# Cuticle nipper: product brief

**Who it is for**
- Nail technicians, and people who do their own nails.
- They need to trim dead skin round a nail, close and clean, without tearing it or catching live skin.

**What we want**
- A small hand nipper with two handles and a short cutting edge that reaches into the corner of the nail.
- It opens by itself after each snip.
- For storage it stays shut, with no loose pieces to lose.
- Mid-priced: better than a drugstore tool, but not a luxury. 100,000 a year.

**Targets**
- Fits a pouch of 115 x 60 x 10 mm when shut.
- Mass: 40 g at most.
- Cutting edge: 4 to 6 mm long.
- Force at the points: at least 3 times the hand's force at the widest part of the grip, where the palm bears.
- Cuts flush. With the edges flat on the skin, the handles stand at least 20 mm above it at the widest part of the grip.
- Points open by themselves by at least 2.5 mm.
- Hand force to shut the empty jaws: 8 N at most.
- Gap between the shut edges: 0.03 mm at most, anywhere along them.
- A firm squeeze of 50 N at the widest part of the grip, jaws shut, bends nothing for good.
- The self-opening action lasts a million snips.
- Handles spread to at least 100 degrees, for cleaning and resharpening.

**Environment**
- Wet skin, disinfectant, and steam at 134 °C between clients. The user dries and oils the tool afterwards.

**Interfaces**
- It mates with nothing but the hand, and no standard fixes any of its faces.

**Open**
- Materials, processes and suppliers.

# The design

## What the brief fixes first

Three targets set the skeleton: three times the hand's force at the points, 115 mm of pouch, and a flush cut with the hand held clear of the skin.

I put the points 18 mm ahead of the pivot and the middle of the palm 60 mm behind it, where the handles are widest. The ratio is 60/18 = 3.3. The handles run on for 25 mm past the middle of the palm, so the tool is 18 + 85 = 103 mm long.

The heaviest load is the 50 N squeeze on shut jaws. If it all bears at the heel of the edge, 13.3 mm from the pivot, the edges take 50 x 60/13.3 = 226 N and the pivot takes 276 N.

## Main choices

| Choice | Taken | Alternative | Why it loses |
|---|---|---|---|
| Jaw reach | 18 mm | 25 mm | Needs the palm at 75 mm; 25 + 75 + 25 = 125 mm, too long for the pouch |
| Edges | Meet head on | Pass like scissors | The two backs cannot both lie flat on the skin |
| Joint | Two laps of 2.75 mm | Box joint, three layers of about 1.8 mm | Its tongue would be a third thinner than a lap; one half must be opened, closed over the other and then hardened; the tongue also needs side play, which lets one edge ride on the other |
| Pivot | Riveted pin, 2.2 mm stem | M2 screw | Its core has 1.8 mm² against 3.8 mm², and its thread traps dirt and can back out |
| Opening | One leaf that swings away | Two crossed leaves | Each would bend half as far, but they always push, so storage needs a latch |
| | | Coil between the handles | Needs a post on each handle, and a latch too |

## Edges that lie flat and close at the point

The flat backs of both jaws share one plane, tilted by 20 degrees. With that plane on the skin, the underside of the handles, 78 mm behind the point, stands 78 sin 20° - 3.7 cos 20° = 23 mm above it.

Each edge is 5 mm long, between the flat back and a hollow of 8 mm radius, and has a bevel of 44 degrees. A lens-shaped window, 1.3 mm wide, lies behind the heels, so the edges meet before anything else does.

Jaws bend under load. Parallel edges would then press at their heels while the points gaped. So each edge falls back toward its heel by 0.1 degree: the points touch first, and the heels stand 5 x sin 0.2° = 0.0175 mm apart until a light squeeze shuts them.

## A joint without side play

Each half is cut to half its thickness, and the ground laps lie on each other. The joint is 5.5 mm thick and about 7 mm wide at the pivot.

The pin is fast in the outer half. The inner half turns on its 2.98 mm journal in a 3 mm bore. The cone under the pin's 4 mm head centres that half and draws the laps together. The pin's shoulder seats on the outer half, which limits how hard riveting can pinch the laps. Shear in the stem is 276/3.8 = 73 MPa.

The slanted shoulders stand 0.3 mm clear of the ends of the other half's lap. The handles spread to 123 degrees before the shoulders meet the sides of the laps.

With the load at the heels, the weakest section is the foot of the lap at the rear shoulder, 2.75 mm thick and about 3.3 mm wide. Its modulus is 2.75 x 3.3²/6 = 5.0 mm³, so a squeeze gives 50 x 53/5.0 = 530 MPa nominal. The step raises this locally; I estimate a peak near 1,350 MPa. That calls for a steel hardened right through: 420 at 52 HRC yields at about 1,490 MPa. It also holds an edge, and a temper at 200 °C is not undone by steam at 134 °C.

## A spring that opens, then gets out of the way

The leaf is 0.6 mm strip, riveted to the inner face of the left handle 39 mm behind the pivot. At work it points toward the joint, and its toe slides on the other handle near the throat. The arm tapers from 5 to 2 mm, so that it bends evenly.

The leaf is slack at 13.3 degrees, where the points are 2 x 18 x sin 6.65° = 4.2 mm apart. Joint drag stops them sooner, at an estimated 3.6 mm.

For storage the user spreads the handles by about 30 degrees and turns the leaf half a turn. Its toe then lies in the hollow of its own handle. A pip on the tail clicks into a recess in either position. The rivet's shoulder is 0.7 mm long, 0.1 mm more than the strip, so the head does not clamp the leaf.

With the leaf parked, only drag keeps the jaws shut. The joint is run in to about 10 N mm. One half weighs 0.16 N with its centre about 37 mm from the pivot, which makes 6 N mm.

## Pieces and processes at 100,000 a year

| Piece | Material | Process | What it asks of the shape |
|---|---|---|---|
| Outer and inner half | Stainless 420, polished | Drop forged, milled and drilled soft, hardened, laps ground | Parting in the middle plane, 6 degrees of draft each way, round corners on the handles, open shoulders for the cutter |
| Pivot pin | Stainless 304 | Cold headed; journal and cone ground; spun over | Ductile wire, a head less than twice the wire's diameter |
| Leaf spring | Spring stainless 301 | Progressive die, stress relieved, tumbled | Wide bends (5 mm inside at the knee), round corners |
| Spring rivet | Stainless 304 | Cold headed, spun over | Shoulder length held within 0.055 mm |

The forged handle is symmetrical about its parting plane. One forging therefore serves both halves, turned over, and one die design covers 200,000 a year. Nothing is bought but bar, wire, strip and oil.

## Assembly: the edges are finished as a pair

1. Lay the outer half on the inner one.
2. Put in the pin from below and spin its stem over until the laps have no shake. Oil the joint and run it in.
3. Lay the leaf on its seat, put in its rivet and spin that over.
4. Dress the pin and the rivet's tail flush, and polish.
5. Spread the handles and grind each hollow. Shut the jaws and grind both backs in one pass. Degrease and passivate.
6. Oil the joint again and check the edges against the light. The hairline at the heels should go out under 5 to 8 N; hone them if it does not.

## Check against the brief

| Target | Verdict |
|---|---|
| Pouch 115 x 60 x 10 mm | Met: 103 x 50.5 x 6 mm |
| 40 g | Met: 33 g (about 4,200 mm³ at 7.75 mg/mm³) |
| Edge 4 to 6 mm | Met: 5 mm |
| Force ratio 3 | Missed in light snips. The levers alone give 3.3 at the very point, more toward the heel; less the leaf's 3 N or so, met only above about 30 N, or 56 N where shutting takes 5.6 N. Before release the buyer must say from which squeeze it has to hold; if from less than 56 N, the leaf must be softer and bent to spring wider, and its opening against the drag tested; the model still has the present, stiffer leaf, without this change |
| Handles 20 mm above the skin | Met: 23 mm |
| Points open 2.5 mm | To be tested: estimate 3.6 mm, 3.0 mm at the end of the tolerances |
| 8 N to shut | To be tested: estimate about 3 N, up to 5.6 N |
| Edge gap 0.03 mm | Drawn at 0.0175 mm at the heels, at rest; not yet shown for ground pairs, as 0.07 degrees more on each edge reaches the limit, so the grinding tolerance must be set and the gap gauged; under a hard squeeze, to be tested at the points |
| 50 N squeeze | To be tested at the feet of the shoulders; missed if the whole load falls on the last 2 mm of the points, unless these are made stouter |
| Million snips | To be tested: estimated root stress 635 MPa against a yield of 965 MPa; the strip's fatigue strength governs, and leaves almost no margin at the worst tolerances |
| Spread 100 degrees | Met: 123 degrees |
| Stays shut, no loose pieces | Leaf is captive: met; holding by drag to be tested |
| Steam and disinfectant | All stainless, no plastics; corrosion to be tested |
| Mid price | Not costed; polishing will weigh heavily, so it needs a supplier's price before release |
| Clean cut in the corner of the nail | To be tried on skin, for tearing and for catching live skin |

Still open:
- The slender points may yield from about 14 N on the handles if they alone carry the load. This tool is for skin only, but the brief's 50 N stands: the jaws must taper to wider points, which the model lacks.
- There is no handle stop, so hard squeezes on empty jaws dull the edges. The buyer must say whether resharpening answers this or a stop is wanted.
- Squeezes above about 35 N, often repeated, may tire the feet of the shoulders. Their 0.3 mm radius, together with the 0.3 mm gap that it fills, or the width there, must grow.
- At the worst tolerances the leaf has almost no fatigue margin. It needs thinner strip, worked out together with the softer leaf named above.

Trade-offs I accept:
- The leaf turns on its rivet without a bush.
- The joint is unsealed and must be oiled, and a riveted joint has no screw to take up wear.

design.py (build123d, millimetres) builds the pieces and their assembly, and ends with product, the parts list, where each made piece names the folder of its shop programs. Its other words: bodies: what moves as one, the first standing still; joins: how the copies of a body hold; joints: a tree, each at 0 in the pose drawn; after: joints that move first; holds_by: the pair that keeps a setting, or hand, or load; lifted: off the floor for this move; flexible: thin and springy; stops: copies that meet at the end of a range; followers: pushed along until they touch; order: each copy with the way it comes from, and how far; show: about six seconds of the product at work; set: formed after fitting; bends: pressed aside as the other moves; limbs: a latch, tab or flap that bends as part of its piece; yearly: how many are made in a year; spec: the ratings, loads, sizes and flows of such a product; tolerances: datums, sizes and fits that matter, by piece.

FILE: design.py
from functools import cache
from math import cos, radians, sin, tan

from build123d import *


# Head. The pivot is the origin of both halves, z = 0 their middle plane, +y toward the point.
POINT_Y = 18
HEAD_T = 5.5
JAW_SHOULDER, JAW_R = (2.5, 13.5), 8  # where the taper of the jaw meets the side of the joint
JOINT_REAR = (4, -6.2)
NECK = (5.2, -13.5)
THROAT, THROAT_R = (1.7, -7.6), 1.6
WINDOW_W = 1.3

# Lap joint: the halves lie on each other at z = 0, the outer one on top
SEAM_ANGLE, SEAM_AT, SEAM_GAP = 25, 7.3, 0.3  # both seams lie SEAM_AT from the pivot
JOINT_L = 2 * (SEAM_AT + SEAM_GAP)
LAP_R = 0.3  # at the foot of the shoulders
PIN_HEAD = 4
PIN_HOLE, PIN_PLAY = 3, 0.02  # in the inner half, ground; the cone of the head takes up the play
PIN_STEM = 2.2  # in the outer half
FULL_OPEN = 123  # spread for sharpening, until the shoulders meet the sides of the laps

# Cutting edge: a flat back and a hollow-ground flank
EDGE_L = 5
EDGE_SLOPE, POINT_Z = 20, 0.7
BEVEL = 44
EDGE_SET = 0.1  # degrees that each edge falls back toward its heel: the points meet first, and a light squeeze shuts the heels
HOLLOW_R, HOLLOW_CORNER, HOLLOW_BACK = 8, 4, 4  # the hollow ends HOLLOW_BACK behind the heel
HEEL_Y = POINT_Y - EDGE_L * cos(radians(EDGE_SLOPE))

# Handle: flat inside, half round outside
HANDLE_ANGLE, SEAT_ANGLE = 31, 23  # of the inner face, before and behind the waist
KNEE, KNEE_R = (THROAT[0], -16), 22  # the inner face turns outward here
WAIST_AT = 15  # along the inner face from the knee
BOW_AT, BOW_R = 33.2, 34  # along the inner face from the waist
HANDLE_END = (16.9, -85)
HANDLE_T = 6
DRAFT = 6
GRIP = [  # sections as forged, with stock on the inner face: y, inner x, outer x, depth, corner radius
    (NECK[1], 0.2, NECK[0], HEAD_T, 1.1),
    (-17, 1.2, 6.8, HEAD_T, 1.9),
    (-22, 3.8, 9.6, 5.6, 2.2),
    (-28, 7.2, 13, 5.8, 2.5),
    (-34, 10.1, 16.3, 5.9, 2.6),
    (-40, 12.7, 19.4, HANDLE_T, 2.6),
    (-46, 15.2, 22.1, HANDLE_T, 2.6),
    (-52, 17.6, 24.1, HANDLE_T, 2.6),
    (-58, 19.2, 25.1, HANDLE_T, 2.5),
    (-64, 19.5, 25.2, HANDLE_T, 2.5),
    (-70, 18.7, 24.4, HANDLE_T, 2.5),
    (-76, 17.4, 22.8, 5.7, 2.4),
    (-81, 16.4, 20.5, 4.8, 1.8),
    (-84, 15.8, 18.5, 3.4, 1.1),
    (HANDLE_END[1], 15.7, 17.5, 2, 0.7),
]
SCALLOP, SCALLOP_R = (4.7, -13.4, HEAD_T / 2 + 0.1), 1.25
GROOVE_ROW, GROOVE_ANGLE, GROOVE_R, GROOVE_DEPTH = GRIP[3], 15, 0.75, 0.4

# Leaf spring and its rivet. At work the toe lands near the throat, where it slides even when dry.
SEAT_AT = 11
LEAF_T = 0.6
LEAF_W, TOE_W, LEAF_CORNER = 5, 2, 0.9  # the arm tapers, so that it bends evenly
TAIL_AT, TAIL_L, TAIL_ANGLE = 4, 7.7, 3.5  # as it sits: the tail is made flat, so it presses its pip on the handle
PIP_AT, PIP_D, PIP_H = 5.5, 1, 0.5  # along the tail; it clicks into a recess, parked and at work
ROOT_AT, ARM_L, ARM_ANGLE, ROOT_R = 9.5, 19, 25, 24
TOE_L, TOE_ANGLE, TOE_R = 4.9, 44, 5
LEAF_HOLE = 2.6
RIVET_HEAD_D, RIVET_HEAD_H, RIVET_HEAD_R = 4, 2.2, 0.6
SHOULDER_D, SHOULDER_L, SHOULDER_BAND = 2.5, LEAF_T + 0.1, 0.055  # it keeps the head off the leaf
RIVET_D, RIVET_SINK = 1.6, 2.8
RIVET_L = 4.7  # through the handle
RECESS_AT, RECESS_DEPTH = TAIL_AT + PIP_AT, RIVET_D / 2 / tan(radians(118 / 2))  # the point of the rivet's drill
SPRING_OPEN, SWIVEL_OPEN = 13.3, 30  # openings at which the leaf is slack, and is swung round
FLEX_AT, FLEX = 4, 9  # where the arm starts to bend, and how far it is turned when the jaws shut

UPRIGHT = (Align.CENTER, Align.CENTER, Align.MIN)


def step(start, length, angle):
    """The point at a length and an angle from another."""
    return start[0] + length * cos(radians(angle)), start[1] + length * sin(radians(angle))


def left(point):
    return -point[0], point[1]


WAIST = step(KNEE, WAIST_AT, HANDLE_ANGLE - 90)
BOW = step(WAIST, BOW_AT, SEAT_ANGLE - 90)
# On the inner face of the left handle: z along the rivet, x toward the handle's end
SEAT = Plane(left(step(WAIST, SEAT_AT, SEAT_ANGLE - 90)), x_dir=step((0, 0), 1, -90 - SEAT_ANGLE), z_dir=step((0, 0), 1, -SEAT_ANGLE))
# The pip's place under the tail, from the rivet
PIP = Pos(X=-TAIL_AT) * Rot(Y=TAIL_ANGLE) * Pos(X=-PIP_AT)
# The back of the jaws, from the point: y along the edge
BACK = Plane(Pos(0, POINT_Y, POINT_Z) * Rot(X=EDGE_SLOPE))
# The wheel that hollows the left jaw: its axis, y, lies beside and above the edge, from the heel
WHEEL = Plane(BACK.location * Rot(Z=-EDGE_SET) * Pos(HOLLOW_R * sin(radians(BEVEL)), -EDGE_L, HOLLOW_R * cos(radians(BEVEL))))


def grip_section(y, inner, outer, depth, radius):
    """A forged section, drafted both ways from the parting."""
    lean = depth / 2 * tan(radians(DRAFT))
    with BuildSketch(Plane.XZ.offset(-y)) as section:
        Polygon((inner, 0), (inner + lean, -depth / 2), (outer - lean, -depth / 2), (outer, 0), (outer - lean, depth / 2), (inner + lean, depth / 2), align=None)
        fillet(section.vertices().sort_by(Axis.X)[1:-1], radius)
    return section.sketch


@cache
def forged_handle():
    """The right handle with its cross groove, before the inner face is cut."""
    y, inner, outer, depth, radius = GROOVE_ROW
    proud = GROOVE_R - GROOVE_DEPTH
    across = Plane((outer, y), x_dir=step((0, 0), 1, GROOVE_ANGLE), z_dir=step((0, 0), 1, GROOVE_ANGLE - 90))
    with BuildPart() as handle:
        loft([grip_section(*row) for row in GRIP])
        with BuildLine(across) as groove:
            x, z = inner - outer, depth / 2 + proud
            FilletPolyline((x, z), (proud, z), (proud, -z), (x, -z), radius=radius + proud)
        with BuildSketch(groove.wire() ^ 0):
            Circle(GROOVE_R)
        sweep(path=groove.wire(), mode=Mode.SUBTRACT)
    return handle.part


@cache
def outline():
    """The cut outline of the outer half, from the handle's end along its inner face, round the point, to the neck."""
    side = Axis(JOINT_REAR, Vector(JAW_SHOULDER) - Vector(JOINT_REAR))
    front_seam = Plane(step((0, 0), SEAM_AT, 90 - SEAM_ANGLE), z_dir=step((0, 0), 1, 90 - SEAM_ANGLE))
    seam_start = (0, SEAM_AT / cos(radians(SEAM_ANGLE)))
    seam_end = side.intersect(front_seam)
    with BuildLine() as line:
        joint = Line(seam_end, JOINT_REAR)
        TangentArc(JOINT_REAR, NECK, tangent=joint % 1)
        Line(seam_end, seam_start)
        SagittaArc(seam_start, (0, HEEL_Y), WINDOW_W / 2)
        Line((0, HEEL_Y), (0, POINT_Y))
        FilletPolyline((0, POINT_Y), left(JAW_SHOULDER), left(JOINT_REAR), radius=JAW_R)
        rear_seam_end = step(left(JOINT_REAR), (JOINT_REAR[1] - THROAT[1]) / sin(radians(SEAM_ANGLE)), -SEAM_ANGLE)
        Line(left(JOINT_REAR), rear_seam_end)
        FilletPolyline(rear_seam_end, THROAT, KNEE, WAIST, BOW, HANDLE_END, radius=(THROAT_R, KNEE_R, KNEE_R, BOW_R))
    return line.wire()


def plan():
    """The outline, closed wide of the handle's outer side, which stays as forged."""
    beyond = HANDLE_END[1] - 1
    with BuildSketch(mode=Mode.PRIVATE) as sketch:
        with BuildLine():
            add(outline())
            Polyline(NECK, (30, NECK[1]), (30, beyond), (HANDLE_END[0], beyond), HANDLE_END)
        make_face()
    return sketch.sketch


@cache
def half():
    """What both halves share: left jaw, joint and right handle."""
    with BuildPart() as body:
        with BuildSketch():
            with Locations((0, NECK[1])):
                Rectangle(20, 40, align=(Align.CENTER, Align.MIN))
        extrude(amount=HEAD_T / 2, both=True)
        add(forged_handle())
        extrude(plan(), HANDLE_T, both=True, mode=Mode.INTERSECT)
        # flat back of the jaw
        split(bisect_by=BACK, keep=Keep.TOP)
        # hollow flank
        with BuildSketch(WHEEL) as wheel:
            with Locations((0, -HOLLOW_BACK)):
                Rectangle(HOLLOW_R, 2 * EDGE_L, align=Align.MIN)
            fillet(wheel.vertices().group_by(Axis.X)[-1].sort_by(Axis.Y)[0], HOLLOW_CORNER)
        revolve(axis=Axis(WHEEL.origin, WHEEL.y_dir), mode=Mode.SUBTRACT)
        # scallops where the square neck turns into the round grip
        x, y, z = SCALLOP
        with Locations((x, y, z), (x, y, -z)):
            Sphere(SCALLOP_R, mode=Mode.SUBTRACT)
    return body.part


def lap_room():
    """What is cut from under the outer half for the other's lap."""
    with BuildPart() as room:
        with BuildSketch():
            Rectangle(30, JOINT_L, rotation=SEAM_ANGLE)
            with Locations((0, THROAT[1])):
                Rectangle(2 * THROAT[0], 3 * THROAT_R)
        extrude(amount=-HEAD_T)
        fillet(room.faces().sort_by(Axis.Z)[-1].edges(), LAP_R)
    return room.part


def make_outer_half():
    with BuildPart() as outer:
        add(half())
        add(lap_room(), mode=Mode.SUBTRACT)
        with Locations(Pos(Z=HEAD_T / 2)):
            CounterSinkHole(PIN_STEM / 2, PIN_HEAD / 2, HEAD_T, 90)
    return outer.part


def make_inner_half():
    with BuildPart() as inner:
        add(mirror(half(), Plane.YZ, mode=Mode.PRIVATE))
        add(lap_room(), rotation=(0, 180, 0), mode=Mode.SUBTRACT)
        with Locations(Pos(Z=-HEAD_T / 2) * Rot(X=180)):
            CounterSinkHole(PIN_HOLE / 2, PIN_HEAD / 2, HEAD_T, 90)
        # hole for the spring rivet, and a recess for the pip on each side of it
        with Locations(SEAT.location * Pos(Z=-RIVET_L) * Rot(X=180)):
            CounterSinkHole(RIVET_D / 2, RIVET_SINK / 2, RIVET_L + 1, 90)
        with Locations(SEAT), Locations((-RECESS_AT, 0, -RECESS_DEPTH), (RECESS_AT, 0, -RECESS_DEPTH)):
            Cone(0, RIVET_D, 2 * RECESS_DEPTH, align=UPRIGHT, mode=Mode.SUBTRACT)
    return inner.part


def make_pivot_pin():
    """Shoulder rivet, as upset in the outer half; the inner half turns on its journal and cone, which draws the laps together."""
    stem, journal, head, top = PIN_STEM / 2, (PIN_HOLE - PIN_PLAY) / 2, PIN_HEAD / 2, HEAD_T / 2
    with BuildPart() as pin:
        with BuildSketch(Plane.XZ):
            Polygon((0, -top), (head, -top), (stem, head - stem - top), (stem, 0), (journal, 0), (journal, top - head + journal), (head, top), (0, top), align=None)
        revolve(axis=Axis.Z)
    return pin.part


def leaf_path():
    """Corners of the leaf's underside, in x and z from the rivet: tail to toe."""
    knee = step((ROOT_AT, 0), ARM_L, ARM_ANGLE)
    return [step((-TAIL_AT, 0), TAIL_L, 180 - TAIL_ANGLE), (-TAIL_AT, 0), (ROOT_AT, 0), knee, step(knee, TOE_L, ARM_ANGLE - TOE_ANGLE)]


def make_leaf_spring():
    path = leaf_path()
    start, knee, end = path[0][0] - 1, path[-2][0], path[-1][0] + 1
    with BuildPart() as leaf:
        with BuildSketch(Plane.XZ):
            with BuildLine():
                FilletPolyline(*path, radius=(ROOT_R + LEAF_T, ROOT_R + LEAF_T, TOE_R))
                offset(amount=LEAF_T, side=Side.LEFT, kind=Kind.INTERSECTION)
            make_face()
        extrude(amount=LEAF_W, both=True)
        with BuildSketch():
            Polygon((start, 0), (end, 0), (end, TOE_W / 2), (knee, TOE_W / 2), (ROOT_AT, LEAF_W / 2), (start, LEAF_W / 2), align=None)
            mirror(about=Plane.XZ)
        extrude(amount=ARM_L, both=True, mode=Mode.INTERSECT)
        corners = leaf.edges().filter_by(lambda e: abs(e.length - LEAF_T) < 1e-3).sort_by(Axis.X)
        fillet(corners[:2] + corners[-2:], LEAF_CORNER)
        Hole(LEAF_HOLE / 2, 2 * LEAF_T)
        # embossed pip, and the hollow that it leaves
        for z, mode in ((-PIP_H, Mode.ADD), (LEAF_T - PIP_H, Mode.SUBTRACT)):
            with Locations(PIP * Pos(Z=z)):
                Cone(PIP_D / 2, PIP_D / 2 + PIP_H, PIP_H, align=UPRIGHT, mode=mode)
    return leaf.part


def make_spring_rivet():
    """Shoulder rivet, upset in the handle and polished flush with it; z = 0 is the spring seat."""
    handle = SEAT.to_local_coords(forged_handle().mirror(Plane.YZ))
    with BuildPart() as rivet:
        with Locations(Pos(Z=-RIVET_L)):
            Cylinder(RIVET_D / 2, RIVET_L, align=UPRIGHT)
            Cone(RIVET_SINK / 2, RIVET_D / 2, (RIVET_SINK - RIVET_D) / 2, align=UPRIGHT)
        add(handle, mode=Mode.INTERSECT)
        Cylinder(SHOULDER_D / 2, SHOULDER_L, align=UPRIGHT)
        with Locations(Pos(Z=SHOULDER_L)):
            Cylinder(RIVET_HEAD_D / 2, RIVET_HEAD_H, align=UPRIGHT)
        fillet(rivet.faces().sort_by(Axis.Z)[-1].edges(), RIVET_HEAD_R)
    return rivet.part


LIFT = Pos(Z=HANDLE_T / 2)
PIVOT = LIFT.position
ON_SEAT = LIFT * SEAT.location

if __name__ == "__main__":
    assembly = Compound(children=[
        LIFT * make_outer_half(),  # Outer half-1
        LIFT * make_inner_half(),  # Inner half-1
        LIFT * Rot(X=180) * make_pivot_pin(),  # Pivot pin-1
        ON_SEAT * make_leaf_spring(),  # Leaf spring-1
        ON_SEAT * make_spring_rivet(),  # Spring rivet-1
    ])

product = {
    "name": "Cuticle nipper",
    "yearly": 100000,
    "pieces": {
        "Outer half": {"folder": "outer_half", "material": "stainless steel 420", "finish": "polished stainless steel"},
        "Inner half": {"folder": "inner_half", "material": "stainless steel 420", "finish": "polished stainless steel"},
        "Pivot pin": {"folder": "pivot_pin", "material": "stainless steel 304", "finish": "polished stainless steel", "set": True},
        "Leaf spring": {"folder": "leaf_spring", "material": "stainless spring steel 301", "finish": "stainless steel", "flexible": True},
        "Spring rivet": {"folder": "spring_rivet", "material": "stainless steel 304", "finish": "stainless steel", "set": True},
    },
    "bodies": {"outer": ["Outer half-1", "Pivot pin-1"], "inner": ["Inner half-1", "Spring rivet-1"], "leaf": ["Leaf spring-1"]},
    "joins": [["Pivot pin-1", "Outer half-1", "stake"], ["Spring rivet-1", "Inner half-1", "stake"]],
    "joints": [
        # the hand shuts the jaws and the leaf opens them; with the leaf parked, the drag of the riveted laps keeps them shut
        {"name": "open", "type": "hinge", "on": "outer", "moves": "inner", "at": PIVOT, "axis": [0, 0, -1], "range": [0, FULL_OPEN], "holds_by": ["Outer half-1", "Inner half-1"]},
        {"name": "swivel", "type": "hinge", "on": "inner", "moves": "leaf", "at": ON_SEAT.position, "axis": -SEAT.z_dir, "after": {"open": SWIVEL_OPEN}, "lifted": True, "holds_by": ["Leaf spring-1", "Inner half-1"]},
    ],
    "stops": [{"joint": "open", "at": 0, "between": ["Inner half-1", "Outer half-1"]}, {"joint": "open", "at": FULL_OPEN, "between": ["Inner half-1", "Outer half-1"]}],
    "limbs": [{"name": "flex", "of": "Leaf spring-1", "box": [[FLEX_AT, -LEAF_W, -1], [2 * ARM_L, LEAF_W, ARM_L]], "at": (ON_SEAT * Pos(FLEX_AT, 0, LEAF_T / 2)).position, "axis": SEAT.y_dir, "range": [0, FLEX]}],
    "bends": [["Leaf spring-1", "Inner half-1"]],  # the pip rides over the handle's face into its recess
    "followers": [{"joint": "flex", "between": ["flex", "Outer half-1"], "toward": -1}],
    "spec": {"size": [50.5, 103, HANDLE_T], "grams": 33, "loads": [{"joint": "open", "newtons": 50}]},  # a firm squeeze, borne by the shut edges
    # the shoulder's length sets the leaf's play, and with it the force on the pip; the heading die holds it
    "tolerances": {"Spring rivet": {"datums": [[(SHOULDER_D + RIVET_HEAD_D) / 4, 0, SHOULDER_L]], "features": [{"at": [(RIVET_D + SHOULDER_D) / 4, 0, 0], "place": SHOULDER_BAND}]}},
    "order": [
        {"put": ["Inner half-1"]},
        {"put": ["Outer half-1"], "from": [0, 0, 1], "travel": 10},
        # its tail is spun over until the laps have no shake; the joint is then oiled and run in to a drag of 10 N mm
        {"put": ["Pivot pin-1"], "from": [0, 0, -1], "travel": 10},
        {"put": ["Leaf spring-1"], "from": SEAT.z_dir, "travel": 8},
        # once it is spun over, the pair is dressed flush, polished, sharpened and passivated as one; the points touch first, and the hairline of light at the heels goes out under 5 to 8 N
        {"put": ["Spring rivet-1"], "from": SEAT.z_dir, "travel": 8},
    ],
    "show": [
        {"move": {"open": SWIVEL_OPEN}, "seconds": 0.8},
        {"move": {"swivel": 180}, "seconds": 1.4},
        {"move": {"open": SPRING_OPEN}, "seconds": 0.6},
        *[{"move": {"open": angle}, "seconds": 0.5} for angle in (0, SPRING_OPEN) * 3],
    ],
}
